We need a cordless electronic pipette for lab people who fill microplates all day: eight channels, pistol grip, 0.5 to 12.5 µl per channel. They set the volume on the instrument, run each step with one trigger and throw off all eight tips with another. Volume should be settable in 0.05 µl steps, be within 2% at 12.5 µl, and a full fill should take no more than 4 seconds. The run trigger should need 3.5 N at most, and stripping the tips 35 N at most. Plan on 3,000 a year.

The row has to match the plates, so 9 mm pitch. It uses our slim tips: 31 mm long, with a socket for a cone that is 2.1 mm across at its end and widens 0.12 mm per mm, seated 5 mm deep. The collar is 4.2 mm across and 0.8 mm tall. Each tip takes about 6 N to push on and 3 N to pull off, but people lean on the thing when loading from a rack, so let the row take 100 N. Keep it under 300 g ready to use, and within 140 mm long, 55 mm wide and 240 mm tall without tips.

One charge should last 400 full fill-and-dispense cycles, and it should be full again within 16 hours from our 6 V adapter, which has a 3.5 x 1.3 mm plug. It works indoors at 15 to 35 °C, gets wiped with 70% ethanol and will be dropped from a bench, so say 1 m. The pumping unit has to come out and stand an occasional autoclave run, 20 minutes at 121 °C.

The designer's answer:

**What 12.5 µl asks of a piston**

Each channel moves air, so the sample stays in the tip. A stainless piston of 0.8 mm has an area of 0.503 mm², and a stroke of 25 mm gives 12.57 µl. A 1.0 mm piston would need only 16 mm. With a 0.5 mm lead and 40 half steps a turn, though, one half step would then be 2% of the smallest dose, against 1.3% with 0.8 mm. The thinner piston wins.

At 7.5 mm/s a full fill takes 3.3 s. A further 3 mm of stroke blows out the last drop.

**From a ring of pistons to a row of tips**

The direct layout puts a piston above each tip. The row spans 63 mm, so the cylinder block would be wider than that where the hand has to close. Instead the eight pistons stand in a ring of 5.5 mm radius round one lead screw. The cylinder's sleeve is then 15.2 mm across and fits a handle 29 mm wide. PVC hoses lead from the ring to the row.

Hoses cut to fit would differ by about the length of the row: 63 mm x 0.196 mm² = 12 µl of air between first and last channel. All eight are therefore 100 mm long between their spigots, and the spare length hangs in the heel. Each channel holds about 35 µl of air: bore 11.6, nipple 1.3, hose 19.6, fitting 2.6.

With some 26 µl in the tip, the 1.5 µl blow-out raises 1.5 / 61 x 101 = 2.5 kPa. Water holds in a 0.4 mm mouth with about 0.7 kPa. The price of the hoses is sensitivity to warmth: one kelvin moves 61 / 293 = 0.2 µl.

**A drive without lost motion**

A 20 mm stepper turns an M3 x 0.5 stainless screw through a rigid brass coupling. An acetal backplate carries the nut and all pistons, and its fork on a guide rod keeps it from turning. A silicone pad, squeezed by 0.3 mm, presses the piston heads on the plate. The lead angle of 3.4° is well below the friction angle, so the screw holds its place unpowered.

Play in the nut would cost volume at each reversal. A spring under the backplate could remove it, but it must exceed the O-rings' drag, which I estimate at 5 N. The motor would then push over 10 N, and at 0.315 N mm per newton (greased, friction 0.15) that takes 3.2 of the 3.3 N mm I expect from it. I slit the upper part of the nut into three fingers instead and close them with a small stretched O-ring. The total stays below 3 N mm.

Each piston has 0.1 mm of room all round in its bore, and within the block only its O-ring grips it. That ring has a 1.02 mm cord in a 0.85 mm gap, a squeeze of 17%. The cap's boss stops the plate below and the coupling stops it above, each 1 mm past the working range.

**A row that takes 100 N**

Eight PEEK fittings, each moulded round a steel needle tube, screw into an aluminium bar of 8 x 4 mm. Held only at its ends, the bar would bow by over 0.5 mm under 100 N. Three pairs of housing ribs therefore back it at 25, 52 and 70 mm from the toe. The worst span is 27 mm with three fittings: 141 N mm on 10.2 mm³ at a hole gives 14 MPa. The most loaded rib pair takes 31 N. The lowest ribs, 4.7 mm high, carry about 15 N each on an arm of 6.2 mm: 15 x 6.2 / 5.0 = 19 MPa where they meet the wall.

The row lies ahead of the handle. The foot's length of about 122 mm is the 78.5 mm to the throat plus the leaning handle behind it.

**Eight tips in one squeeze**

A cast aluminium comb surrounds the fittings. Its slot is 3.4 mm wide, so it passes the cones and catches each 4.2 mm collar by 0.4 mm a side. The slot has places for twelve fittings; eight are used.

Pushing the comb from the handle would be simplest. But 24 N acting some 57 mm from the middle of the row puts about 70 N on each side of a 20 mm guide, and the friction there would rival the push. So the long trigger has two legs that run forward into the foot, where they turn two steel bell cranks. These press on the comb about 1 mm from the row's middle, and horns on a housing rib keep it upright.

Eight millimetres of squeeze give 6 mm of comb. Its underside clears seated collars by 0.7 mm, so it pushes the tips 5.3 mm, past the 5 mm that they sit on the cones. From 1 mm higher it would push them only 4.3 mm, and they would drop off only with the pipette upright. Where it meets the collars it moves 0.715 mm per mm of trigger. With 4.2 N from the spring and a fifth more for friction, the hand feels (24 x 0.715 + 4.2) x 1.2 = 26 N.

**Housings, cells and keys**

Motor and cylinder are both screwed to the main housing, so their alignment does not hang on the parting line. That housing is one PC-ABS moulding with head, neck and one side of handle and foot. A cover closes the other side with four screws. A clip-on ring hides two of them, and its horn rests on the hand.

A cycle moves 56 mm and takes 7.5 s. At 2.4 V the two 6.6 ohm windings draw 0.73 A at most, so 400 cycles need 0.61 Ah. Two 800 mAh AAA cells cover that and feed the circuit directly. They lie side by side in a box that slides out of the head, below display and keypad. AA cells are about 14.5 mm thick, and there is 12.1 mm between tray and board.

**Making 3,000 a year**

- Housings, console, ring, battery box and triggers are injection moulded, with draft, thin ribs and slides for hooks and pockets.
- The cylinder is a moulded PEI blank. Its bores are gun drilled, because core pins 1 mm thick and over 30 mm long would bend.
- The bar is sawn and all its seats are drilled and tapped in one jig, which keeps the pitch.
- The comb is die cast. Its walls are drafted inside; outside they still need draft. Levers are laser cut and their pivots reamed.
- Pistons are cold headed and ground. Screw, coupling and axle are turned.
- The keypad is compression moulded silicone with printed carbon contacts.
- Motor, display, cells, switches, socket, O-rings, pins and screws are bought.

**Order of assembly**

The driver board is staked into the main housing, then the motor goes down the neck with its coupling. The pump is built on the bench, laid in low, slid up into the coupling and held by two screws and a set screw. Bar, fittings, hoses, comb, levers and ejector follow as one group, and the hoses are pushed onto the nipples. Then come the run trigger, power switch and socket, the console, the cover, the ring and the battery box. Each channel is leak-tested and calibrated by weighing water.

**Check against the brief**

- Range: the pistons displace 12.57 µl. At a full fill some 19 mm of water hangs in the tip and stretches the air by 61 x 0.19 / 101 = 0.1 µl, so calibration must take about 0.1 mm from the 1 mm of spare travel. Range and 2% are to be tested.
- Setting: met, 0.006 µl a half step for steps of 0.05 µl. Fill time: 3.3 s at 7.5 mm/s; whether the motor keeps that speed on low cells is to be tested.
- Pitch and cone: met, 9 mm and 2.1 mm widening 0.12 per mm.
- Run trigger: about 2.7 N at the end of its swing with the finger at mid-face, 8 mm from the pivot, to be tested. The switch makes 15 N mm and the spring, of 0.3 mm wire, 6.8: 21.8 / 8 = 2.7 N. With 0.4 mm wire the spring would make 23 N mm, and the finger would need 38 / 8 = 4.7 N. Nearer the pivot than 6.2 mm it still needs over 3.5 N, a miss there. That stays open: the pivot must move up, clear of the finger, or the face must end lower. Whether so weak a spring always returns the trigger is to be tried.
- Stripping: about 26 N, to be tested. More friction in the tips' grip could take it past 35 N, from about 4.4 N a tip; the levers would then need a longer squeeze. The comb pushes the tips 5.3 mm, clear of the cones; that they also drop off with the pipette tilted is to be tried.
- 100 N on the row: spread evenly, it puts 14 MPa on the bar and 19 on the ribs, which yield at about 275 and 50. Rocking loads the end fittings more; the ribs must be worked out for that, with the notch at their roots. The whole foot is to be tested.
- Mass: met, about 250 g of 300. Size: met, about 126 x 47 x 210 mm within 140 x 55 x 240.
- Cycles: about 530 by the sum, to be tested with aged cells.
- Charging: the socket takes the plug. About 14 h at 80 mA, to be tested. It is a slow charge. Left on it for days, the cells would wear early and could leak, so the controller on the main board opens a transistor in the charge line 16 h after the plug goes in. Until then the transistor conducts by itself, so that empty cells charge too.
- 15 to 35 °C: to be tested. Warming by the hand during a stroke shifts small doses most, but at 12.5 µl one kelvin also takes 0.2 of the 0.25 µl that 2% allows. It must be measured and, if need be, pump and hoses shielded from the hand.
- Ethanol wipe and 1 m drop: to be tested.
- Autoclave: the pump comes out without its hoses. PEI, steel and FKM suit 121 °C; the acetal backplate suits occasional runs only. The nipples' glue must be chosen to stand steam too, and the screw greased again after each run. To be tested.

The motor's torque on low cells and the O-rings' drag are estimates, and the screw must never run dry.

design.py (build123d, millimetres) builds the pieces and their assembly, and ends with product, the parts list, where each made piece names the folder of its shop programs. Its other words: bodies: what moves as one, the first standing still; joins: how the copies of a body hold; joints: a tree, each at 0 in the pose drawn; after: joints that move first; holds_by: the pair that keeps a setting, or hand, or load; loose: taken away before the rest moves; stops: copies that meet at the end of a range; loops: pins that close a linkage; couples: gears, screws, belts and cables; followers: pushed along until they touch; springs: their two ends; order: each copy with the way it comes from, and how far; show: about six seconds of the product at work; comes_out: pulls right out; along: threaded on before the wire is fixed; prop: only held or worked on; pushed: stays until it is moved on; limbs: a latch, tab or flap that bends as part of its piece; yearly: how many are made in a year; spec: the ratings, loads, sizes and flows of such a product; harnesses: wires and cables with their ends, holds and runs, cut to length. Part 1 of 2:

FILE: design.py
"""Electronic eight-channel pipette with pistol grip, 0.5 to 12.5 microlitres."""
from functools import cache
from math import atan, cos, degrees, radians, sin, tan

from build123d import *


# Housing: x runs from toe to heel, y up from the sole, z across
WALL, DRAFT, PLAY = 2.2, 0.7, 0.2
LEAN, SLOPE, BELLY = 19.5, 14, 7.5  # handle from upright; console from level; head's underside from the console
FOOT_LENGTH, SOLE_HALF, THROAT_X, KINK = 121.5, 10, 78.5, 44
DEPTH, HALF, BOW, CORNER, SPLIT = 41, 14.5, 4.5, 2, 133.4  # handle: its front arches from CORNER behind the throat to BOW ahead of it; the cover ends at SPLIT
RING_FROM, RING_TO, RING_DEEP, RING_NOTCH, RING_STEP = 118.6, 132.8, 0.9, 12, 1.9  # recess for the clip-on ring; it steps down to a notch at each front corner
RING_PROUD, RING_ROUND, HORN = 0.5, 0.8, (0, 1.7, 5.2, 9.7, 13.9, 15.8, 15.9)  # the ring's horn rests on the hand: its reach behind the handle, at even steps up the ring
GROOVE_Y, GROOVE_PITCH, GROOVE_FROM, GROOVE_R, GROOVE_DEEP = 93.7, 6.2, 15, 2.2, 0.7
NUB = (50, 140.7)
HEAD_AT, HEAD_HALF, NOSE, HEAD_ROUND, SEAM, TOP = (0.4, 179.6), 23.5, 4.5, 28, 14.6, 20.6
TONGUE_SIDE, TONGUE_TIP, BOX_HALF = 9.5, 20, 21
COLLAR = [(-1, -6.2, -3.4, 9.3), (41, -6.2, -3.4, 9.3), (45, -4.1, -0.3, 11.7)]  # raised frame round the ejector: height, crown, edge, half width
FOOT_SCREWS, RING_SCREWS, BOSS_END, WELL_FLOOR = [(6.3, 12), (112.5, 13)], [(13, 84), (33, 77)], -4, -5.8
LIPS = [(DEPTH - 2.15, -8, DEPTH - 1.15, 33), (-68, -2.15, -8, -1.15), (-3.1, 46, -2.1, 60)]

CHANNELS, PITCH, FIRST = 8, 9, 11.5
CONE_D, CONE_TAPER, CONE_LENGTH, CONE_END, CONE_ROUND = 2.1, 0.12, 7, -9.2, 0.3
HEX_AF, HEX_H, SHANK_D, SHANK_PITCH = 5.5, 1.5, 4.17, 0.794  # each fitting screws in by a thread 8-32 UNC
NEEDLE_D, NEEDLE_BORE, SPIGOT_H = 0.6, 0.4, 5  # needle tube lines the fittings and forms all spigots
HOSE_D, HOSE_BORE, HOSE_LENGTH = 1.5, 0.5, 100  # one length for all channels, so that each holds the same 35 microlitres of air
MANIFOLD_FROM, MANIFOLD_TO, MANIFOLD_W, MANIFOLD_T = 2.4, 118, 8, 4
FITTING_X = [FIRST + PITCH * i for i in range(CHANNELS)]
ROW_MIDDLE, FITTING_TOP = sum(FITTING_X) / CHANNELS, WALL + MANIFOLD_T + SPIGOT_H
COMB_FROM, COMB_TO, COMB_HALF, COMB_OUT, COMB_SLOT = 6, 116, 6.1, -3.5, 3.4  # its underside ends its travel 0.3 mm past the cones
COMB_TRAVEL, COMB_WALL, COMB_FLOOR, COMB_SIDE, COMB_LOW, COMB_DRAFT = 6, 1.85, 2.6, 7, 5.5, 1.1
BACKING, RIB_T, HORNS_HALF = [(25, 11), (52, 14), (70, 26)], 1.4, 7  # ribs (x, top) behind the manifold; the last guides the comb
GUIDE_X, GUIDE_TOP = BACKING[-1]
TIP_LENGTH, TIP_SEAT, TIP_WALL, TIP_MOUTH, TIP_COLLAR, TIP_NECK = 31, 5, 0.25, 0.4, (4.2, 0.8), (1.5, 8)  # disposable tip: the collar's outside and the neck's bore, each with its depth
TIP_BAND, TIP_RAMP, TIP_PRESS, TIP_PLAY, TIP_LEAD = (2.5, 2.8), 0.2, 0.03, 0.04, 0.5  # a band in its socket grips and seals on the cone, the rest only guides
TIP_TOP = CONE_END + TIP_SEAT

# Ejector and trigger: along the handle, x runs back from the throat and y up from the foot
EJECTOR_NOSE, EJECTOR_HALF, EJECTOR_TOP, EJECTOR_LIP = -13, 8.3, 39, -21.5
EJECTOR_TRAVEL, LEG_FRONT, LEG_ROOT, LEG_BACK, LEG_TOP, LEG_BOTTOM, LEG_T, PEG_D, GUSSET = 8, -60.5, -4, 9.5, -2.55, -13.3, 1.4, 4, 12
LEVER_AT, LEVER_ARM, LEVER_T, LEVER_Z, LEVER_BORE, LEVER_NOSE = (34, 10.8), 10.5, 1.5, 4.45, 3, 4.4  # bell cranks in the foot push the comb over the middle of the tips
AXLE_D, AXLE_END, AXLE_HALF, AXLE_SHOULDER = 5, LEVER_BORE - 0.05, 8.6, LEVER_Z - 0.1
LEVER_SWING = degrees(atan(EJECTOR_TRAVEL / 2 / LEVER_ARM))  # to each side of the middle of the travel
FORK_ANGLE, LEVER_REACH = 90 + LEAN + LEVER_SWING, COMB_TRAVEL / 2 / sin(radians(LEVER_SWING))
TRIGGER_FROM, TRIGGER_TO, TRIGGER_NOSE, TRIGGER_HALF, TRIGGER_STEP = 70.3, 94.5, (-11.5, -6.9), 5.5, (-7.4, 71.8)  # its face runs on below the step as a lip
PIVOT, PIN_D, PIN_LENGTH, SWING, TAB_X, TAB_Y = (1.6, 90.5), 2, 18, 8, 4.4, 63
STOP_X, STOP_Y, SPRING_X = 9.5, 73.5, 10.1  # rib that stops both triggers, and the spring seats in it
EJECTOR_SPRING = dict(y=19, start=-10.6, outer=7, wire=0.6, coils=8, free=27.5)
TRIGGER_SPRING = dict(y=77.5, start=-7.6, outer=5, wire=0.3, coils=8, free=22)
CLICK_AT, CLICK_TIP, CLICK_TRAVEL = (10.2, 65.5), 8, 2  # trigger switch

# Drive: heights along the handle, on an axis AXIS behind the throat
# Cylinder and piston heads are clamped and the nut is sprung onto its screw, so the drive has no play; the controller checks its count at the home flag
AXIS, STROKE, BLOW_OUT, SPARE, LEAD, SPEED = 22, 25, 3, 1, 0.5, 7.5  # SPARE is left at each end; 7.5 mm/s are 300 steps a second
PISTON_D, PISTON_TIP, PISTON_LEAD, PISTON_LENGTH, PISTON_HEAD, PISTON_HEAD_H, PISTON_CIRCLE = 0.8, 0.6, 0.6, 42, 1.5, 0.6, 5.5
CYLINDER_TOP, CYLINDER_LENGTH, SLEEVE_R, FLANGE, FLANGE_T = 30, 39, 7.6, (15.6, 19), 5
EAR_SCREWS, EAR_BOSS, EAR_T = 20.6, 4.4, 2  # the cylinder's ears are screwed to the main housing
ORING_BORE, ORING_CORD, GLAND_D, GLAND_H, GLAND_MOUTH = 0.74, 1.02, 2.5, 1.2, 3  # AS568-001, squeezed 17%; it then spans the gland's depth and fills 81%
BORE_D, BORE_DEEP, NIPPLE_SEAT, CAP_T, CAP_BOSS, CAP_SCREWS = 1, 34, NEEDLE_D + 0.05, 2, 2.5, (10.4, 14.2)
ROD_D, ROD_LENGTH, ROD_AT, ROD_PRESS = 2.5, 45, 9.3, 0.02  # guide rod that keeps the backplate from turning
PLATE_R, PLATE_HALF, PLATE_T, PLATE_EAR, HUB_D, HUB_H, PLATE_SCREWS, RETAINER_T = 7.2, 6.7, 4, 4.2, 7, 13.5, 18, 1
FINGERS, FINGERS_D, SLIT, GARTER_BORE, GARTER_CORD, GARTER_SEAT, GARTER_Z = 3, 5, 1, 4, 1, 4.6, 12.2  # the nut is slit, and a stretched O-ring closes it with 3 N as it wears
PAD_D, PAD_BORE, PAD_T, PAD_SQUEEZE = 2 * PLATE_HALF, HUB_D + 0.3, 1.5, 0.3  # rubber pad that presses the piston heads on the backplate
SCREW_D, JOURNAL, RELIEF, THREAD_LENGTH, JOURNAL_LENGTH, STUB_LENGTH, FLAT, SHAFT_PLAY = 3, 2.3, 2, 41.5, 10.5, 6.5, 0.5, 0.04
COUPLING_D, COUPLING_LENGTH, COUPLING_BORE, SET_SCREW_AT, SHAFT_D = 9, 14, 7, (3.5, 11), 2
MOTOR_SEAT, MOTOR_D, MOTOR_LENGTH, MOTOR_EARS, MOTOR_FLANGE = 96.5, 20, 16, 25, 0.8
STUB, LOWEST, HIGHEST = SCREW_D - SHAFT_PLAY, -BLOW_OUT - SPARE, STROKE + SPARE
RETAINER_SEAT = PLATE_T + PISTON_HEAD_H + PAD_T - PAD_SQUEEZE
PLATE_Y = CYLINDER_TOP + CAP_T + CAP_BOSS - LOWEST
COUPLING_Y = PLATE_Y + HIGHEST + HUB_H
DRIVER_Z, DRIVER_T, DRIVER_PEGS, STUD_D, STUD_HEAD = 11.2, 1, [(8.5, 42), (8.5, 57)], 1.85, (3.2, 0.7)
DRIVER_OUTLINE = [(5, 39), (15, 39), (15, 35), (29.5, 35), (29.5, 80), (17, 80), (17, 72), (5, 72)]
SWITCH_Y = 105
SWITCH_HOLE, SWITCH_TRAVEL = (8, 4.5), 2.5
SOCKET_Y, SOCKET_D, SOCKET_SINK = 117.5, 6, 0.8
PILOT_TINY, PILOT_SMALL, PILOT_LARGE = 1.3, 1.75, 2.3  # for thread-forming screws 1.6, 2.2 and 2.9

# Head: x runs back from its front corners, y up from its underside there
CEILING, BOARD_Y, BOARD_T, BOARD_HALF, BOARD_FROM, BOARD_END = 18.6, 14.7, 1.2, 19.6, 0.8, 68
BOARD_SCREWS = [(x, side * z) for x, z in ((3.8, 15.5), (45, 16.6)) for side in (1, -1)]
DISPLAY_X, DISPLAY, WINDOW, WINDOW_T = 17, (20, 34, 2.4), (20, 34), 1
DISPLAY_PINS = [(DISPLAY_X - DISPLAY[0] / 2 + 1.5, 2.54 * (i - 1.5)) for i in range(4)]
TIE_HOLE = (51.5, -15.2)  # the battery tether is tied to the board's edge
PIP_D = 3  # each key's pip is printed with conductive carbon ink, and bridges two pads
KEYS = [(x, z) for x in (34, 42, 50) for z in (-9, 0, 9) if (x, z) != (50, 0)]
ROCKER, KEY_D, KEY_TOP, KEY_TRAVEL, MAT_T, MAT = [(50, 0), (58, 0)], 5, 22.6, 0.7, 1, (46.2, 34, 27)
HOOKS, HOOK_Y, HOOK_W, BARB, BARB_D = (6.5, 41), 7.5, 6, 0.45, 4
TRAY_Y, TRAY_T, CELL_D, CELL_LENGTH, CELL_X, CELL_Z, BOX_TRAVEL = 1.2, 1.4, 10.3, 44.3, 1.5, 5.5, 52
END_WALL_X, END_WALL_T, END_WALL_HALF, END_WALL_TOP = 49.5, 1.6, 16, 10.8
FLOOR_T, FLOOR_ROOT, GRIP_X, TRAY_FROM = 1.5, 4.5, 15, 18.4  # the box's floor is free behind its root, and gives under the thumb
CATCH_X, CATCH_Y, CATCH_DEEP, LATCH_HALF, LATCH_LIFT = 28, -0.4, 0.95, 4, 3.4  # that lifts a square barb off the catch in the head
WALL_GAP, TAIL_FROM, TAIL_TO, TAIL_HALF, TIE_X = 2.5, 53.5, 60.5, 1.8, 57.5  # the contacts wrap the end wall in its gap; the tether is tied to a tail
STRIP_T, STRIP_R, CLIP, CLIP_SET = 0.3, 0.6, 0.2, 4  # contact strips; ribs on the end walls spread their clips, which are also bent shut by so many degrees
CELL_STRIP = dict(legs=(6, 0.35, 15, 0.35, 2, 10, 1.7), bends=(90, 90, -90, -90, 9, -90), width=6)  # the last leg is a foot that stops the leaf before it yields
CELL_PRELOAD = 1.8  # how far a cell presses its leaf back
BRIDGE_STRIP = dict(legs=(5.5, 0.35, 6.5), bends=(90, 90), width=18)
CELL_Y = TRAY_Y + TRAY_T + CELL_D / 2


def frame(x, y, angle):
    return Plane((x, y, 0), x_dir=(cos(radians(angle)), sin(radians(angle)), 0), z_dir=(0, 0, 1))


FOOT, HANDLE, HEAD = Plane.XY, frame(THROAT_X, KINK, LEAN), frame(*HEAD_AT, -SLOPE)
TAPER = tan(radians(DRAFT))
PISTONS = PolarLocations(PISTON_CIRCLE, CHANNELS, 180 / CHANNELS).locations
PEG = tuple(HANDLE.to_local_coords(Vector(LEVER_AT)) + Vector(-EJECTOR_TRAVEL / 2, LEVER_ARM))[:2]
LEVER_TIP = Vector(LEVER_REACH, 0).rotate(Axis.Z, LEVER_SWING)
PARTING = Plane((0, SPLIT, 0), x_dir=(1, 0, 0), z_dir=(0, 1, TAPER))


def level(y, plane=FOOT, x=0):
    """A plane square to the y axis of another."""
    return Plane(plane.from_local_coords((x, y, 0)), x_dir=plane.x_dir, z_dir=plane.y_dir)


def facing(x):
    """A plane along the handle, x behind the throat."""
    return Plane(HANDLE.from_local_coords((x, 0, 0)), x_dir=HANDLE.y_dir, z_dir=HANDLE.x_dir)


def belly(up=0, draft=0):
    """The head's underside, in the head's coordinates."""
    return Plane((0, up, 0), z_dir=(sin(radians(BELLY)), cos(radians(BELLY)), -draft))


def prism(points, z0, z1, taper=0, plane=FOOT):
    """A polygon, or a rectangle by two corners, from z0 to z1; it narrows by taper."""
    if len(points) == 4 and not isinstance(points[0], (tuple, Vector)):
        x0, y0, x1, y1 = points
        points = [(x0, y0), (x1, y0), (x1, y1), (x0, y1)]
    with BuildPart() as body:
        with BuildSketch(plane.offset(z0)):
            Polygon(*points, align=None)
        extrude(amount=abs(z1 - z0), dir=plane.z_dir * (z1 - z0), taper=taper)
    return body.part


def post(x, y, d, z0, z1, taper=0, plane=FOOT):
    with BuildPart() as body:
        with BuildSketch(plane.offset(z0)), Locations((x, y)):
            Circle(d / 2)
        extrude(amount=abs(z1 - z0), dir=plane.z_dir * (z1 - z0), taper=taper)
    return body.part


def lofted(rows, whole=True, ruled=True):
    """A body, or its half on the +z side, through level D-shaped sections (y, front, crown, back, half width, depth of the round back, corner radius)."""
    with BuildPart() as body:
        for y, front, crown, back, half, deep, corner in rows:
            with BuildSketch(level(y)) as section:
                with BuildLine():
                    Line((front + crown, -half), (back - deep, -half))
                    EllipticalCenterArc((back - deep, 0), deep, half, start_angle=-90, arc_size=180 if whole else 90)
                    if whole:
                        Line((back - deep, half), (front + crown, half))
                        ThreePointArc((front + crown, half), (front, 0), (front + crown, -half))
                    else:
                        Line((back, 0), (front, 0))
                        TangentArc((front, 0), (front + crown, -half), tangent=(0, -1))
                make_face()
                if corner:
                    fillet(section.vertices().filter_by(lambda v: abs(v.X - front - crown) < 0.001), corner)
        loft(ruled=ruled)
    return body.part


def both_sides(half):
    return [half, half.mirror(Plane.XY)]


def handle_row(y, w=0, horn=0):
    throat, slant = THROAT_X - (y - KINK) * tan(radians(LEAN)), cos(radians(LEAN))
    return y, throat - BOW + w / slant, BOW + CORNER - 0.6 * w, throat + horn + (DEPTH - w) / slant, HALF - w, HALF - w, max(1.5 - w, 0.6)


def head_row(y, w=0, front=None):
    behind, slant = HANDLE.to_local_coords(HEAD.from_local_coords((0, y, 0))).X, cos(radians(LEAN + SLOPE))
    return y, front or w - NOSE, NOSE - w / 3, (DEPTH + 0.3 - w - behind) / slant, HEAD_HALF - w, HEAD_ROUND - w, 1.3


@cache
def foot(w=0):
    """Half of the foot, w inside its skin."""
    _, _, _, back, half, deep, _ = handle_row(KINK, w)
    rise = lambda x: KINK + (x - THROAT_X) * tan(radians(LEAN)) - w / cos(radians(LEAN))
    throat = THROAT_X + CORNER + 0.8 * w
    with BuildPart() as body:
        add(lofted([(w - 1, -5, 1, FOOT_LENGTH - w, SOLE_HALF - 0.9 * w, 11 - w, 0), (KINK, -5, 1, back, half, deep, 0)], False))
        add(prism([(w, w), (130, w), (130, 50), (throat, 50), (throat, rise(throat)), (w, rise(w))], -0.5, HALF + 1, DRAFT), mode=Mode.INTERSECT)
        if w in (0, WALL):
            fillet([e for e in body.edges() if (e @ 0.5).Z > 4 and (e @ 0.5).Y < KINK - 1 and ((e @ 0.5).X < THROAT_X or (e @ 0.5).Y < w + 1)], 1)
    return body.part


@cache
def head():
    """Neck and head, blended by a cove that runs out at the back."""
    under = Plane(HEAD.location * belly(draft=TAPER).location)
    edges_under = lambda body: body.edges().filter_by(lambda e: abs(under.to_local_coords(e @ 0.5).Z) < 0.01)
    with BuildPart() as half:
        add([lofted([handle_row(SPLIT - 2), handle_row(190)], False), prism((-20, 100, 140, 250), 0, 40).split(under)])
        fillet(edges_under(half).filter_by_position(Axis.Z, 1, HALF + 1), 3)
        add(lofted([head_row(-45), head_row(SEAM)], False).moved(HEAD.location), mode=Mode.INTERSECT)
        fillet(edges_under(half).sort_by(Axis.Z)[-1], 1)
        add(post(*NUB, 5.5, HALF - 0.3, HALF + 1.6, 40))  # nub on the neck
    with BuildPart() as body:
        add(both_sides(half.part))
        split(bisect_by=PARTING)
    return body.part


def tongue(gap=0, taper=0.55):
    """Outline of the battery box's floor, which shows in the head's underside."""
    side, half = TONGUE_SIDE + gap, BOX_HALF + gap
    with BuildPart() as body:
        with BuildSketch(level(SEAM)):
            with BuildLine():
                Polyline((side, half), (-40, half), (-40, -half), (side, -half))
                ThreePointArc((side, half), (TONGUE_TIP + gap, 0), (side, -half))
            make_face()
        extrude(amount=-SEAM - 6, taper=taper)
    return body.part


def collar():
    """Half of the raised frame round the ejector; its sides and top are bevelled into the handle's front."""
    with BuildPart() as body:
        for y, crown, edge, half in COLLAR:
            with BuildSketch(level(y, HANDLE)):
                with BuildLine():
                    TangentArc((crown, 0), (edge, -half), tangent=(0, -1))
                    Polyline((edge, -half), (1, 2 - HALF), (1, 0), (crown, 0))
                make_face()
        loft(ruled=True)
    return body.part


def openings():
    """Notches in each housing for ejector, trigger and comb. They end just off the skin, where the mould shuts on a slope."""
    _, crown, edge, half = COLLAR[0]
    over_collar, over_handle = channel([(-5, crown - 0.1), (KINK, crown - 0.1)], half + 0.1, edge - crown), lofted([handle_row(KINK, -0.1), handle_row(SPLIT + 10, -0.1)])
    return [prism((-8, -3, 6, EJECTOR_TOP + 0.35), -1, EJECTOR_HALF + PLAY, DRAFT, HANDLE) & over_collar.moved(HANDLE.location),
            prism((-8, TRIGGER_FROM, 5, SPLIT), -1, TRIGGER_HALF + PLAY, DRAFT, HANDLE) & over_handle,
            shoe(-PLAY, -1, WALL + 0.5).split(Plane((0, 0, COMB_HALF + PLAY), z_dir=(0, 1, -0.08)))]


@cache
def shell():
    """One side of foot and handle, open for triggers and comb."""
    with BuildPart() as body:
        add([foot(), lofted([handle_row(KINK - 3), handle_row(SPLIT + 1)], False) - prism((THROAT_X + 1, 0, 130, KINK), -1, HALF + 1)])
        add(collar())
        add([foot(WALL), lofted([handle_row(KINK, WALL), handle_row(SPLIT + 2, WALL)], False)], mode=Mode.SUBTRACT)
        add(openings(), mode=Mode.SUBTRACT)
        for i in range(4):  # grip grooves
            y, front, _, back, *_ = handle_row(GROOVE_Y + i * GROOVE_PITCH)
            reach = HALF + GROOVE_R - GROOVE_DEEP
            with BuildLine(level(y)) as path:
                Line((front + GROOVE_FROM, -reach), (back - HALF, -reach))
                CenterArc((back - HALF, 0), reach, -90, 110)
            with BuildSketch(Plane(path.line @ 0, x_dir=(0, 0, 1), z_dir=(1, 0, 0))):
                Circle(GROOVE_R)
            sweep(path=path.line, mode=Mode.SUBTRACT)
            with Locations(path.line @ 0):
                Sphere(GROOVE_R, rotation=(0, 90, 180), mode=Mode.SUBTRACT)
    return body.part


def ring_recess(top):
    with BuildPart() as recess:
        add(prism((25, RING_FROM, 110, top), -1, 20, -DRAFT) - prism((0, 100, 64, 170), -2, RING_NOTCH))
        add(lofted([handle_row(110, RING_DEEP), handle_row(170, RING_DEEP)]).split(facing(RING_STEP)), mode=Mode.SUBTRACT)
    return recess.part


@cache
def ribs():
    """Guides, cradles and stops that both housings have alike."""
    rib = lambda box, z, plane=HANDLE: prism(box, z, HALF, -0.55, plane)
    under, over, slid = EJECTOR_SPRING["y"] + 4.7, WALL + MANIFOLD_T + 0.15, EJECTOR_TRAVEL + 3
    with BuildPart() as body:
        add(rib((STOP_X + 1, GUSSET + 1.2, DEPTH, GUSSET + 2.4), 0.1))  # cylinder's cradle
        add(post(0, 0, 2 * SLEEVE_R + 0.2, CYLINDER_TOP - FLANGE_T, 0, 0.55, level(0, HANDLE, AXIS)), mode=Mode.SUBTRACT)
        for spring, y0, y1 in ((EJECTOR_SPRING, GUSSET + 1.2, under), (TRIGGER_SPRING, STOP_Y, 81.5)):
            add(rib((STOP_X + 0.05, y0, STOP_X + 1.8, y1), 0.1))
            add(post(spring["y"], 0, spring["outer"] + 0.4, STOP_X - 1, SPRING_X, plane=facing(0)), mode=Mode.SUBTRACT)
        add([rib((STOP_X + 1, y, STOP_X + 4.3, y + 1.2), 3) for y in (under - 1.2, STOP_Y)])  # braces of the stops
        add(rib((-BOW, TAB_Y, TAB_X - 0.1, TAB_Y + 1.4), 0))  # rest for the trigger's tab
        add(rib((-BOW, PIVOT[1] - 2.2, PIVOT[0] + 2.2, PIVOT[1] + 5.2), TRIGGER_HALF + PLAY))
        add(rib((-BOW, 77, RING_STEP + 1.5, PIVOT[1]), RING_NOTCH - 1.4))  # backs the ring's notch
        add(post(*PIVOT, PIN_D + 0.1, 0, PIN_LENGTH / 2 + 0.3, plane=HANDLE), mode=Mode.SUBTRACT)
        for x in (LEG_FRONT, LEG_BACK - 3):  # ejector's runners
            y = LEG_BOTTOM - (x + slid) * TAPER - PLAY + 0.05
            add(rib((x - 1, y - 1.2, x + slid, y), COMB_HALF + PLAY))
        add([rib((LEG_FRONT, LEG_TOP - 0.3, LEG_FRONT + slid, -1.5), COMB_HALF + PLAY), rib((LEG_FRONT, -7.2, LEG_FRONT + slid + 4, -6), EJECTOR_HALF - 2 * PLAY)])  # ribs that keep its legs down and in
        add(post(*LEVER_AT, 5.8, COMB_HALF, HALF, -0.55))
        add(post(*LEVER_AT, LEVER_BORE + 0.15, 0, AXLE_HALF + 0.3), mode=Mode.SUBTRACT)
        for x, top in BACKING:
            add([rib((x - RIB_T / 2, over, x + RIB_T / 2, y), z, FOOT) for y, z in ((top, MANIFOLD_W / 2 + PLAY), (over + 4, 1.2))])
        add([rib((x0, over, x1, over + 1.5), 0.1, FOOT) for x0, x1 in ((0, 8), (112, FOOT_LENGTH))])  # manifold's pockets
        add([rib((x0, 1, x1, over + 0.5), MANIFOLD_W / 2 + 0.1, FOOT) for x0, x1 in ((0, 3.6), (COMB_TO - 0.5, COMB_TO + 0.7))])
        add(core_body(), mode=Mode.INTERSECT)
    return body.part


@cache
def core_body():
    """Foot and handle to the middle of their walls."""
    with BuildPart() as body:
        add([foot(1.3), lofted([handle_row(KINK, 1.3), handle_row(SPLIT + 1, 1.3)], False)])
    return body.part


SCREWS = [*FOOT_SCREWS, *(tuple(HANDLE.from_local_coords(p))[:2] for p in RING_SCREWS)]
EARS = [(AXIS + side * EAR_SCREWS / 2, CYLINDER_TOP - FLANGE_T / 2) for side in (-1, 1)]


def hook_pocket(x, angle, length=14):
    """The pocket for a barb of the console; it opens the way that its slide is drawn."""
    w = BARB_D / 2 + 0.1
    return prism((-w, -HEAD_HALF + WALL - BARB - 0.1, w, 4 - HEAD_HALF), -w, length, -0.55, level(0, frame(x, HOOK_Y, LEAN + SLOPE + angle)))


@cache
def head_room():
    """The head's inside, open at the front, with the runners and catch of the battery box."""
    with BuildPart() as room:
        add(lofted([head_row(-16, WALL + 0.25, -20), head_row(SEAM + 1, WALL - 0.15, -20)]).split(belly(WALL)))
        fillet(room.faces().sort_by(Axis.Y)[0].edges().sort_by(Axis.X)[1:], 0.8)
        add([tongue(PLAY), *both_sides(hook_pocket(HOOKS[0], 90)), *both_sides(hook_pocket(HOOKS[1], 0))])
        add(both_sides(prism([(17.5, TRAY_Y - 0.1), (14.3, 0.2), (14.3, -10), (58, -10), (48, TRAY_Y - 0.1)], 16.5, 17.8)), mode=Mode.SUBTRACT)
        add(prism((TONGUE_TIP + 1, -2, CATCH_X, CATCH_Y), -LATCH_HALF - 0.5, LATCH_HALF + 0.5), mode=Mode.SUBTRACT)
    return room.part.moved(HEAD.location)


BACK = facing(DEPTH + 0.3)


def panel_holes(z0, z1):
    w, h = SWITCH_HOLE
    return [prism((SWITCH_Y - w / 2, -h / 2, SWITCH_Y + w / 2, h / 2), z0, z1, plane=BACK), post(SOCKET_Y, 0, SOCKET_D, z0, z1, plane=BACK), post(SOCKET_Y, 0, SOCKET_D + 1.8, -SOCKET_SINK, z1, plane=BACK)]


def stud_end(x, y, d, length):
    """What stands above the driver board; it is heat staked into a head."""
    return post(x, y, d, DRIVER_Z - DRIVER_T, DRIVER_Z - DRIVER_T - length, 0.55, HANDLE)


@cache
def make_main_housing():
    with BuildPart() as housing:
        add(head())
        add([head_room(), *panel_holes(-3, 2)], mode=Mode.SUBTRACT)
        add(lofted([handle_row(SPLIT + 2, WALL + 0.3), handle_row(172, WALL - 0.1)]).split(Plane(HEAD.location * belly(4).location), Keep.BOTTOM), mode=Mode.SUBTRACT)
        add(prism((AXIS - 8, -11.4, AXIS + 8, 11.4), 80, 96, plane=level(0, HANDLE)).split(PARTING.offset(-0.5)), mode=Mode.SUBTRACT)  # way for coupling and wires
        for x in (-MOTOR_EARS / 2, MOTOR_EARS / 2):
            add(post(x, 0, 4.6, MOTOR_SEAT, 78, -0.55, level(0, HANDLE, AXIS)).split(PARTING.offset(1)))
            add(post(x, 0, PILOT_SMALL + 0.05, MOTOR_SEAT, MOTOR_SEAT - 7, 0.55, level(0, HANDLE, AXIS)), mode=Mode.SUBTRACT)
        with BuildPart():  # four ribs centre the motor's can
            for x0, x1 in ((-2, AXIS - 8.1), (AXIS + 8.1, DEPTH - 2.3)):
                add([prism((x0, z - 0.55, x1, z + 0.55), MOTOR_SEAT + 3, 78, -0.55, level(0, HANDLE)) for z in (-5, 5)])
            add(post(0, 0, MOTOR_D + 0.14, MOTOR_SEAT + 4, 77, 0.55, level(0, HANDLE, AXIS)), mode=Mode.SUBTRACT)
            split(bisect_by=PARTING.offset(1))
        add([shell().split(PARTING, Keep.BOTTOM) - ring_recess(RING_TO), ribs()])
        for x, y in EARS:
            add(post(x, y, EAR_BOSS, 0, HALF, -0.55, HANDLE) & core_body())
            add(post(x, y, PILOT_SMALL + 0.05, 0, 7, 0.55, HANDLE), mode=Mode.SUBTRACT)
        add([prism(lip, 0.5, -1.2, plane=HANDLE) for lip in LIPS])
        for x, y in SCREWS:
            floor = min(SOLE_HALF + (HALF - SOLE_HALF) * y / KINK, HALF - RING_DEEP) - WALL
            add(post(x, y, 5.6, BOSS_END, HALF, -0.55) - (post(x, y, 9, 5, 20) - core_body()))
            add(post(x, y, PILOT_LARGE + 0.05, BOSS_END, floor - 1, 0.55), mode=Mode.SUBTRACT)
        for x, y in DRIVER_PEGS:
            add([post(x, y, 3.6, DRIVER_Z, HALF - 1.5, plane=HANDLE), post(x, y, STUD_D, DRIVER_Z - DRIVER_T, DRIVER_Z, plane=HANDLE), stud_end(x, y, *STUD_HEAD)])
        add([prism((26, y, 28.5, y + 1.2), DRIVER_Z, HALF - 1.5, plane=HANDLE) for y in (40, 77)])
    return housing.part


@cache
def make_cover_housing():
    with BuildPart() as cover:
        add([shell() - ring_recess(140), ribs()])
        add([prism((x0 - 0.1, y0 - 0.1, x1 + 0.1, y1 + 0.1), -0.5, 1.4, plane=HANDLE) for x0, y0, x1, y1 in LIPS], mode=Mode.SUBTRACT)
        for x, y in SCREWS:
            add(post(x, y, 8.3, -BOSS_END, HALF, -0.55) & core_body())
            add([post(x, y, 5.9, -WELL_FLOOR, 20, -0.55), post(x, y, 3.3, 1, 20)], mode=Mode.SUBTRACT)
    return cover.part.mirror(Plane.XY).split(PARTING.offset(-0.1), Keep.BOTTOM)


RING_EDGES = (RING_FROM + 0.1, RING_TO - 0.15)


def ring_room():
    """The inside of the ring, open between its hooks."""
    low, high = RING_EDGES
    with BuildPart() as room:
        add(lofted([handle_row(low - 1, RING_DEEP - 0.02), handle_row(high + 1, RING_DEEP - 0.2)]))
        add(prism((RING_STEP, -20, 60, 20), 60, 100, -0.55, level(0, HANDLE)), mode=Mode.INTERSECT)
        add(prism((-8, -RING_NOTCH - 0.1, 10, RING_NOTCH + 0.1), 74, 100, -0.55, level(0, HANDLE)))
    return room.part


def horn_pocket():
    """Cores the horn from inside."""
    low, high = RING_EDGES
    rows = [handle_row(y, w, reach) for y, w, reach in ((low, 2.8, 0), (low + 4.5, 3, 6), (low + 9, 3.2, 14.2), (high - 1.7, 3.3, 17))]
    return lofted(rows).split(facing(DEPTH - 9))


def make_rest_ring():
    low, high = RING_EDGES
    step = (high - low) / (len(HORN) - 1)
    with BuildPart() as ring:
        add(lofted([handle_row(low + i * step, -RING_PROUD - i * step * TAPER, reach) for i, reach in enumerate(HORN)], ruled=False))
        fillet(ring.faces().sort_by(Axis.Y)[-1].edges(), RING_ROUND)
        add([ring_room(), horn_pocket()], mode=Mode.SUBTRACT)
    return ring.part


def key_plan(grow):
    """Outlines of the keys and the rocker."""
    with BuildSketch() as plan:
        with Locations(*KEYS):
            Circle(KEY_D / 2 + grow)
        with Locations(((ROCKER[0][0] + ROCKER[1][0]) / 2, 0)):
            SlotCenterToCenter(ROCKER[1][0] - ROCKER[0][0], KEY_D + 2 * grow)
    return plan.sketch


def make_console_cover():
    side, tip = HEAD_HALF - WALL, TRAY_Y + TRAY_T + PLAY
    with BuildPart() as console:
        add(lofted([head_row(SEAM + 0.05), head_row(TOP, 0.15)]))
        fillet(console.faces().sort_by(Axis.Y)[-1].edges(), 0.6)
        add(lofted([head_row(SEAM - 1, WALL - 0.15), head_row(CEILING, WALL)]), mode=Mode.SUBTRACT)
        for x in HOOKS:  # snap hooks, which also keep the battery box down
            section = [(tip, side - 1.2), (tip, side - PLAY), (SEAM + 0.05, side - PLAY), (SEAM + 0.05, side + 0.3), (CEILING + 0.5, side + 0.3), (CEILING + 0.5, side - 1.36)]
            hook = prism(section, 0, BOARD_END, plane=Plane.YZ) & prism((x - HOOK_W / 2, -30, x + HOOK_W / 2, 30), TOP, 0, 0.55, level(0))
            add(both_sides(hook & prism([(x - 1.2, tip - 0.1), (x + 1.2, tip - 0.1), (x + 21, tip + 20), (x - 21, tip + 20)], 0, 30)))  # lead-ins for the tray
            add(both_sides(post(x, HOOK_Y, BARB_D, side - 0.8, side + BARB).split(Plane((x, HOOK_Y, side + BARB), z_dir=(0, 0.4, -1)))))
        with BuildSketch(level(CEILING)), Locations((MAT[0], 0)):  # rib that clamps the keypad
            RectangleRounded(MAT[1] - 0.2, MAT[2] - 0.2, 4)
            RectangleRounded(MAT[1] - 2.2, MAT[2] - 2.2, 3, mode=Mode.SUBTRACT)
        extrude(amount=BOARD_Y + BOARD_T + 0.8 * MAT_T - CEILING)
        with BuildSketch(level(CEILING)), Locations((DISPLAY_X, 0)):  # ribs that fence the display
            with GridLocations(DISPLAY[0] + 1.3, 0, 2, 1):
                Rectangle(1, 20)
            with GridLocations(0, DISPLAY[1] + 1.3, 1, 2):
                Rectangle(12, 1)
        extrude(amount=-2)
        for x, z in BOARD_SCREWS:
            add(post(x, z, 3.8, BOARD_Y + BOARD_T, CEILING + 0.5, -1, level(0)))
            add(post(x, z, PILOT_TINY, BOARD_Y + BOARD_T, TOP - 0.9, 0.55, level(0)), mode=Mode.SUBTRACT)
        with BuildSketch(level(CEILING)):
            add(key_plan(PLAY))
            with Locations((DISPLAY_X, 0)):
                RectangleRounded(WINDOW[0] - 4, WINDOW[1] - 4, 1)
        extrude(amount=TOP, mode=Mode.SUBTRACT)
        with BuildSketch(level(TOP)), Locations((DISPLAY_X, 0)):
            RectangleRounded(WINDOW[0] + PLAY, WINDOW[1] + PLAY, 2)
        extrude(amount=-WINDOW_T, mode=Mode.SUBTRACT)
    return console.part


def make_window():
    with BuildPart() as window:
        with BuildSketch():
            RectangleRounded(*WINDOW, 2)
        extrude(amount=WINDOW_T)
    return window.part


def key_hollows():
    with BuildPart() as hollows:
        extrude(key_plan(1.2), 1.4, taper=42)
    return hollows.part


def make_keypad():
    with BuildPart() as keypad:
        with BuildSketch(), Locations((MAT[0], 0)):
            RectangleRounded(*MAT[1:], 4)
        extrude(amount=MAT_T)
        extrude(key_plan(1.1).moved(Pos(0, 0, MAT_T)), 1, taper=45)  # webs
        extrude(key_plan(0).moved(Pos(0, 0, MAT_T)), KEY_TOP - BOARD_Y - BOARD_T - MAT_T, taper=1)
        fillet(keypad.edges().group_by(Axis.Z)[-1], 1)
        add(key_hollows(), mode=Mode.SUBTRACT)
        with Locations(*[(x, y, KEY_TRAVEL) for x, y in KEYS + ROCKER]):
            Cylinder(PIP_D / 2, 1, align=(Align.CENTER, Align.CENTER, Align.MIN))
    return keypad.part


FLOOR_GAP = [(FLOOR_ROOT, -5), (FLOOR_ROOT, TRAY_Y + 0.8), (FLOOR_ROOT + 6, TRAY_Y), (TRAY_FROM - 0.3, TRAY_Y)]


def make_battery_box():
    top, floor, rear, side, barb, finger = TRAY_Y + TRAY_T, TRAY_Y, END_WALL_X + END_WALL_T + 1, BOX_HALF - PLAY, CATCH_X + PLAY, CATCH_Y + PLAY
    with BuildPart() as box:
        add(lofted([head_row(-4, 0.3), head_row(SEAM - PLAY)]) & tongue())
        for draft in (TAPER, -TAPER):
            split(bisect_by=belly(draft=draft))
            with BuildPart(mode=Mode.SUBTRACT) as room:
                add(lofted([(y, front - NOSE, NOSE, 60, HEAD_HALF, 5, 0) for y, front in ((-9, 2.05), (SEAM, 1.7))]).split(belly(FLOOR_T, draft)))
                fillet(room.faces().sort_by(Axis.Y)[0].edges().sort_by(Axis.X)[0], 0.8)
        with BuildPart():  # tray, with lead-ins at its rear
            add(prism([(TRAY_FROM, floor), (rear - 3, floor), (rear, floor + 0.6), (rear, top), (TRAY_FROM, top)], -side, side))
            add(prism([(0, -side), (rear - 4, -side), (rear, 1.8 - side), (rear, side - 1.8), (rear - 4, side), (0, side)], 0, SEAM, plane=level(0)), mode=Mode.INTERSECT)
            add([tongue(1.1), prism((0, 0, barb + 4.6, SEAM), -LATCH_HALF - 1, LATCH_HALF + 1)], mode=Mode.SUBTRACT)
        add([prism((END_WALL_X - 1, floor, TAIL_FROM, top), -TAIL_HALF, TAIL_HALF), prism((TAIL_FROM - 1.6, top, TAIL_TO, top + TRAY_T), -TAIL_HALF, TAIL_HALF),
             prism((TAIL_TO - 1.4, top, TAIL_TO, top + TRAY_T), -TAIL_HALF - 1, TAIL_HALF + 1)])
        wall = lambda x0, z0, x1, z1, y: prism((x0, z0, x1, z1), y, -3, -0.55, level(0))
        with BuildPart():  # walls round the cells, which carry the tray
            add(both_sides(wall(1, CELL_Z + CELL_D / 2 + 0.3, 43, CELL_Z + CELL_D / 2 + 1.5, CELL_Y + 1)))
            add(both_sides(wall(1, CELL_Z - 0.5, FLOOR_ROOT - 0.1, CELL_Z + 0.5, top)))
            for x, z0, z1, z, high in ((CELL_X - STRIP_T - END_WALL_T, -1, 12, 8, END_WALL_TOP - 4.3), (END_WALL_X, WALL_GAP + 0.1, END_WALL_HALF, WALL_GAP + 4.3, END_WALL_TOP - 1)):
                add(both_sides(wall(x + 0.05, z0, x + END_WALL_T - 0.05, z1, END_WALL_TOP)))
                add(both_sides(wall(x + 0.05 - CLIP, z - 0.4, x + END_WALL_T - 0.05 + CLIP, z + 0.4, high)))
            add(prism([*FLOOR_GAP, (30, floor), (30, top - 0.3), (60, top - 0.3), (60, -5)], -30, 30), mode=Mode.SUBTRACT)
            split(bisect_by=belly(FLOOR_T / 2))
        fillet([e for e in box.edges() if abs((e @ 0.5).Y - top) < 0.01 and e.length > 20 and CELL_D < abs((e @ 0.5).Z) < END_WALL_HALF], 0.6)  # roots of the walls
        add(prism((TONGUE_TIP - 2.4, -1.7, TONGUE_TIP, finger), -LATCH_HALF, LATCH_HALF) & tongue())  # latch finger
        add(prism([(TONGUE_TIP - 2.4, finger), (barb, finger), (barb, CATCH_Y - CATCH_DEEP), (barb + 1, CATCH_Y - CATCH_DEEP), (barb + 3.4, 0.2), (barb + 3.4, floor - 0.1), (TONGUE_TIP - 2.4, floor - 0.1)], -LATCH_HALF, LATCH_HALF))
        underside = Plane(belly().origin, x_dir=(0, 0, 1), z_dir=-belly().z_dir)
        with Locations(underside), Locations((0, -4, -0.2)), GridLocations(3.5, 2.2, 4, 3):
            Sphere(0.7)
        with BuildSketch(underside.offset(-0.2)):  # two curved ribs where the thumb presses
            for z in (-1.2, 1.2):
                SlotArc(Edge.make_three_point_arc((z - 0.4, 2.5 - GRIP_X), (z + 0.2, -GRIP_X), (z - 0.4, -2.5 - GRIP_X)), 1)
        extrude(amount=0.6, dir=underside.z_dir)
    return box.part


def strip(legs, bends, width):
    """A contact strip: the first leg lies along x, and positive bends fold up."""
    with BuildPart() as contact:
        place = Location()
        for leg, bend in zip(legs, (*bends, 0)):
            with Locations(place):
                Box(leg, width, STRIP_T, align=(Align.MIN, Align.CENTER, Align.MIN))
            place *= Pos(leg, 0, 0)
            if bend:
                hinge = Pos(0, 0, STRIP_T + STRIP_R if bend > 0 else -STRIP_R)
                with BuildSketch(Plane(place * Plane.YZ.location)):
                    Rectangle(width, STRIP_T, align=(Align.CENTER, Align.MIN))
                revolve(axis=Axis((0, 0, 0), (0, -bend, 0)).located(place * hinge), revolution_arc=abs(bend))
                place *= hinge * Rot(0, -bend, 0) * hinge.inverse()
    return contact.part


def make_cell_contact():
    return strip(**CELL_STRIP)


def make_bridge_contact():
    return strip(**BRIDGE_STRIP)


def make_main_board():
    with BuildPart() as board:
        with BuildSketch() as outline:
            with BuildLine():
                Polyline((BOARD_END - BOARD_HALF, BOARD_HALF), (BOARD_FROM, BOARD_HALF), (BOARD_FROM, -BOARD_HALF), (BOARD_END - BOARD_HALF, -BOARD_HALF))
                CenterArc((BOARD_END - BOARD_HALF, 0), BOARD_HALF, -90, 180)
            make_face()
            fillet(outline.vertices().group_by(Axis.X)[0], 2)
            with Locations(*BOARD_SCREWS):
                Circle(1, mode=Mode.SUBTRACT)
            with Locations(*DISPLAY_PINS):
                Circle(0.5, mode=Mode.SUBTRACT)
            with Locations(TIE_HOLE):
                Circle(1.4, mode=Mode.SUBTRACT)
        extrude(amount=BOARD_T)
    return board.part


def make_driver_board():
    with BuildPart() as board:
        with BuildSketch() as outline:
            Polygon(*[(x, -y) for x, y in DRIVER_OUTLINE[::-1]], align=None)
            fillet(outline.vertices(), 1)
            with Locations(*[(x, -y) for x, y in DRIVER_PEGS]):
                Circle(1, mode=Mode.SUBTRACT)
        extrude(amount=DRIVER_T)
    return board.part


def shoe(w, y0, y1, taper=0):
    """The comb's plan, w inside its outline: square at the toe, round at the heel."""
    with BuildPart() as body:
        with BuildSketch(level(y0)):
            with BuildLine():
                Polyline((COMB_TO - COMB_HALF, COMB_HALF - w), (COMB_FROM + w, COMB_HALF - w), (COMB_FROM + w, w - COMB_HALF), (COMB_TO - COMB_HALF, w - COMB_HALF))
                CenterArc((COMB_TO - COMB_HALF, 0), COMB_HALF - w, -90, 180)
            make_face()
        extrude(amount=y1 - y0, taper=taper)
    return body.part


def comb_room(top):
    with BuildPart() as room:
        add(shoe(COMB_WALL, COMB_OUT + COMB_FLOOR, top, -COMB_DRAFT))
        fillet(room.faces().sort_by(Axis.Y)[0].edges(), 0.6)
    return room.part


def make_ejector_comb():
    nose, end, horns = Vector(LEVER_AT) + LEVER_TIP, WALL - 0.3, GUIDE_TOP + COMB_TRAVEL
    (toe_rib, _), (mid_rib, _), _ = BACKING
    with BuildPart() as comb:
        add(shoe(0, COMB_OUT, horns))
        fillet(comb.faces().sort_by(Axis.Y)[0].edges(), 0.4)
        add(comb_room(horns + 1), mode=Mode.SUBTRACT)
        with BuildSketch():  # side walls, with a notched lug for each lever and horns for the guide rib
            Polygon((0, -5), (120, -5), (120, end - 4.8), (COMB_TO - 0.8, end), (110, end), (108, COMB_SIDE), (GUIDE_X + HORNS_HALF + 3, COMB_SIDE), (GUIDE_X + HORNS_HALF - 2, horns), (GUIDE_X - HORNS_HALF + 2, horns),
                    (GUIDE_X - HORNS_HALF - 3, COMB_LOW), (mid_rib - 1.5, COMB_LOW), (mid_rib - 3, nose.Y + 5.5), (nose.X - 1.2, nose.Y + 5.5), (nose.X - 1.2, COMB_LOW), (toe_rib - 2, COMB_LOW), (toe_rib - 3, COMB_SIDE),
                    (11, COMB_SIDE), (9, end), (COMB_FROM + 0.8, end), (0, -4.5), align=None)
            with Locations(nose - Vector(2, 0)):
                SlotCenterToCenter(6, LEVER_NOSE + PLAY, mode=Mode.SUBTRACT)
        extrude(amount=HALF, both=True, mode=Mode.INTERSECT)
        add(both_sides(prism((GUIDE_X - RIB_T / 2 - 0.13, COMB_LOW, GUIDE_X + RIB_T / 2 + 0.13, horns + 1), COMB_HALF - COMB_WALL, HALF, -2)), mode=Mode.SUBTRACT)
        with BuildSketch(level(COMB_OUT)), Locations((FIRST + 5.5 * PITCH, 0)):  # the slot has room for twelve fittings
            SlotCenterToCenter(11 * PITCH, COMB_SLOT)
        extrude(amount=COMB_FLOOR + 1, taper=-3, mode=Mode.SUBTRACT)
    return comb.part

def make_ejector_lever():
    """A fork for the ejector's peg, and a round nose for the comb's notch."""
    with BuildPart() as lever:
        with BuildSketch():
            with Locations(Rot(0, 0, LEVER_SWING)):
                Rectangle(LEVER_REACH, 3, align=(Align.MIN, Align.CENTER))
            with Locations(LEVER_TIP):
                Circle(LEVER_NOSE / 2)
            with Locations(Rot(0, 0, FORK_ANGLE)), Locations((LEVER_ARM, 0)):
                SlotCenterToCenter(2 * LEVER_ARM, PEG_D + 3.6)
                with Locations((2.2, 0)):
                    Rectangle(20, 10, align=(Align.MIN, Align.CENTER), mode=Mode.SUBTRACT)
                with Locations((2.5, 0)):
                    SlotCenterToCenter(6, PEG_D + PLAY, mode=Mode.SUBTRACT)
            Circle(LEVER_BORE / 2, mode=Mode.SUBTRACT)
        extrude(amount=LEVER_T)
    return lever.part


def make_lever_axle():
    half = [(0, AXLE_HALF), (AXLE_END - 0.6, AXLE_HALF), (AXLE_END, AXLE_HALF - 0.3), (AXLE_END, AXLE_SHOULDER), (AXLE_D, AXLE_SHOULDER)]
    return turned(*half, *[(d, -z) for d, z in half[::-1]])


def channel(rows, half, crown, corner=0, ends=(0, 0), back=10):
    """A trigger's body between two sections (y, nose): a crowned front, and sides and ends that widen toward the back. corner and ends are radii."""
    with BuildPart() as body:
        for (y, nose), tilt in zip(rows, (-DRAFT, DRAFT)):
            side = half - (back - nose - crown) * tan(radians(0.55))
            with BuildSketch(level(0, frame(0, y, tilt))) as section:
                with BuildLine():
                    ThreePointArc((nose + crown, side), (nose, 0), (nose + crown, -side))
                    Polyline((nose + crown, -side), (back, -half), (back, half), (nose + crown, side))
                make_face()
                if corner:
                    fillet(section.vertices().group_by(Axis.X)[0], corner)
        loft(ruled=True)
        for i, radius in zip((0, -1), ends):
            if radius:
                fillet(body.faces().sort_by(Axis.Y)[i].edges().sort_by(Axis.X)[:-1], radius)
    return body.part


def spring_seat(spring):
    plane, start, pip = Plane((0, spring["y"], 0), z_dir=(1, 0, 0)), spring["start"], spring["outer"] - 2 * spring["wire"] - 0.3
    with BuildPart() as seat:
        add([post(0, 0, spring["outer"] + 0.2, start, start - 1.4, plane=plane), post(0, 0, pip, start, start + 2, 5, plane)])
        add(post(0, 0, pip - 2, start + 3, start - 2, 1, plane), mode=Mode.SUBTRACT)
    return seat.part


EJECTOR_BACK = [(LEG_BACK, -20), (LEG_BACK, 2), (STOP_X - EJECTOR_TRAVEL, GUSSET), (STOP_X - EJECTOR_TRAVEL, 50)]
LEG_EDGE = [(LEG_ROOT, LEG_TOP), (LEG_FRONT, LEG_TOP - 0.6)]


def make_ejector():
    inner = EJECTOR_HALF - LEG_T
    with BuildPart() as ejector:
        add(channel([(1, EJECTOR_NOSE), (EJECTOR_TOP, EJECTOR_NOSE)], EJECTOR_HALF, 2.8))
        fillet(ejector.faces().sort_by(Axis.Y)[-1].edges().sort_by(Axis.X)[0], 2)
        add([channel([(-2, EJECTOR_LIP), (2.2, EJECTOR_LIP)], EJECTOR_HALF, 4.5), channel([(LEG_BOTTOM, LEG_FRONT - 5), (-0.5, LEG_FRONT - 5)], EJECTOR_HALF, 1)])
        add([channel([(1.8, EJECTOR_NOSE + 1.6), (EJECTOR_TOP - 1.6, EJECTOR_NOSE + 1.6)], inner, 2, 1, (0, 0.8)), channel([(LEG_BOTTOM - 2, LEG_FRONT - 10), (PLAY, LEG_FRONT - 10)], inner, 1)], mode=Mode.SUBTRACT)
        add(channel([(0, LEG_ROOT), (3, LEG_ROOT)], inner, 0.1), mode=Mode.SUBTRACT)
        add(prism([(-25, PLAY + 0.25), (LEG_ROOT, PLAY), *LEG_EDGE, (LEG_FRONT, -20), *EJECTOR_BACK, (-25, 50)], -HALF, HALF), mode=Mode.INTERSECT)
        add([*both_sides(post(*PEG, PEG_D, LEVER_Z - 0.4, inner + 0.3)), spring_seat(EJECTOR_SPRING)])
    return ejector.part


TRIGGER_HEEL = PIVOT[0] + (STOP_X - PIVOT[0]) * cos(radians(SWING)) - (PIVOT[1] - STOP_Y) * sin(radians(SWING))
TRIGGER_BACK = [(TAB_X + 1.5, 20), (TAB_X + 1.5, STOP_Y - 1), (TRIGGER_HEEL, STOP_Y - 0.3), (TRIGGER_HEEL, PIVOT[1] - 4), (PIVOT[0] + 2.4, PIVOT[1] + 1.2), (PIVOT[0] - 2.6, TRIGGER_TO - 0.1), (PIVOT[0] - 2.6, 140)]


def trigger_body(w=0, ends=(0.4, 2)):
    """The trigger's rounded wedge, w inside its skin."""
    (low, high), start = TRIGGER_NOSE, TRIGGER_STEP[1] + w if w else TRIGGER_FROM
    nose = lambda y: low + (high - low) * (y - TRIGGER_FROM) / (TRIGGER_TO - TRIGGER_FROM) + w
    return channel([(y, nose(y)) for y in (start, TRIGGER_TO - w)], TRIGGER_HALF - w, 3.3 - 0.65 * w, 3.5 - w, ends)


def trigger_step():
    """The gap between lip and tab."""
    return prism((TRIGGER_STEP[0], TAB_Y - 3, TAB_X + 0.1, TRIGGER_STEP[1]), -9.1, 9.1, 0.55)


def make_trigger():
    with BuildPart() as trigger:
        add(trigger_body())
        add(trigger_body(1.4, (0.8, 0.8)), mode=Mode.SUBTRACT)
        add(prism([*TRIGGER_BACK, (-14, 140), (-14, 20)], -HALF, HALF), mode=Mode.INTERSECT)
        add([prism((TAB_X - 0.1, TAB_Y, TAB_X + 1.5, TRIGGER_STEP[1] - 0.2), -9, 9), spring_seat(TRIGGER_SPRING)])
        add([trigger_step(), post(*PIVOT, PIN_D + 0.1, -HALF, HALF)], mode=Mode.SUBTRACT)
    return trigger.part


def make_spring(spring):
    with BuildPart() as coil:
        with BuildSketch():
            Circle(spring["outer"] / 2)
            Circle(spring["outer"] / 2 - spring["wire"], mode=Mode.SUBTRACT)
        extrude(amount=SPRING_X - spring["start"])
    return coil.part


def turned(*profile):
    """A round piece from its half section (diameter, z)."""
    with BuildPart() as body:
        with BuildSketch(Plane.XZ):
            Polygon(*[(d / 2, z) for d, z in profile], align=None)
        revolve(axis=Axis.Z)
    return body.part


def make_tip_fitting():
    root, top = CONE_D + CONE_TAPER * CONE_LENGTH, WALL + MANIFOLD_T
    with BuildPart() as fitting:
        add(turned((0, CONE_END), (CONE_D, CONE_END), (root, CONE_END + CONE_LENGTH), (root + 0.1, WALL), (SHANK_D, WALL), (SHANK_D, top - 0.4), (SHANK_D - 0.8, top), (0, top)))
        fillet(fitting.faces().sort_by(Axis.Z)[0].edges(), CONE_ROUND)
        with BuildSketch(Plane.XY.offset(WALL)):
            RegularPolygon(HEX_AF / 2, 6, major_radius=False)
        extrude(amount=-HEX_H)
        add(post(0, 0, NEEDLE_D, CONE_END, top), mode=Mode.SUBTRACT)
    return fitting.part


def needle(z0, z1):
    return turned((NEEDLE_BORE, z0), (NEEDLE_D, z0), (NEEDLE_D, z1), (NEEDLE_BORE, z1))


def make_fitting_tube():
    return needle(CONE_END, FITTING_TOP)


def make_manifold():
    with BuildPart() as manifold:
        with Locations((MANIFOLD_FROM, 0)):
            Box(MANIFOLD_TO - MANIFOLD_FROM, MANIFOLD_W, MANIFOLD_T, align=(Align.MIN, Align.CENTER, Align.MIN))
        with Locations(*[(x, 0, MANIFOLD_T) for x in FITTING_X]):
            Hole(SHANK_D / 2)
    return manifold.part


def flange_plan():
    with BuildSketch() as plan:
        RectangleRounded(*FLANGE, 2)
        with Locations((0, ROD_AT)):
            Circle(ROD_D / 2 + 1.5)
    return plan.sketch


def cylinder_blank():
    """The cylinder as moulded, before its bores are drilled."""
    with BuildPart() as blank:
        extrude(flange_plan(), -FLANGE_T, taper=DRAFT)
        add(prism((-(EAR_SCREWS + EAR_BOSS) / 2, 0, (EAR_SCREWS + EAR_BOSS) / 2, EAR_T), 0, -FLANGE_T, 0.55))
        add(post(0, 0, 2 * SLEEVE_R, -FLANGE_T, -CYLINDER_LENGTH, 0.55))
        add(post(0, 0, 7.8, -CYLINDER_LENGTH, -FLANGE_T, 0.55), mode=Mode.SUBTRACT)
        with GridLocations(*CAP_SCREWS, 2, 2):
            add(post(0, 0, PILOT_SMALL, -FLANGE_T, 0, -0.55), mode=Mode.SUBTRACT)
    return blank.part


def make_cylinder():
    with BuildPart() as cylinder:
        add(cylinder_blank())
        Hole((JOURNAL + 0.1) / 2)
        with Locations((0, ROD_AT)):
            Hole((ROD_D - ROD_PRESS) / 2, FLANGE_T)
        with Locations(*PISTONS):
            CounterSinkHole(GLAND_D / 2, GLAND_MOUTH / 2, GLAND_H, 90)
            Hole(BORE_D / 2, BORE_DEEP)
            Hole(NIPPLE_SEAT / 2)
        add([post(x, FLANGE_T / 2, 2.4, 0, 5, plane=level(0)) for x in (-EAR_SCREWS / 2, EAR_SCREWS / 2)], mode=Mode.SUBTRACT)
    return cylinder.part


def make_nipple():
    return needle(-SPIGOT_H, CYLINDER_LENGTH - BORE_DEEP)
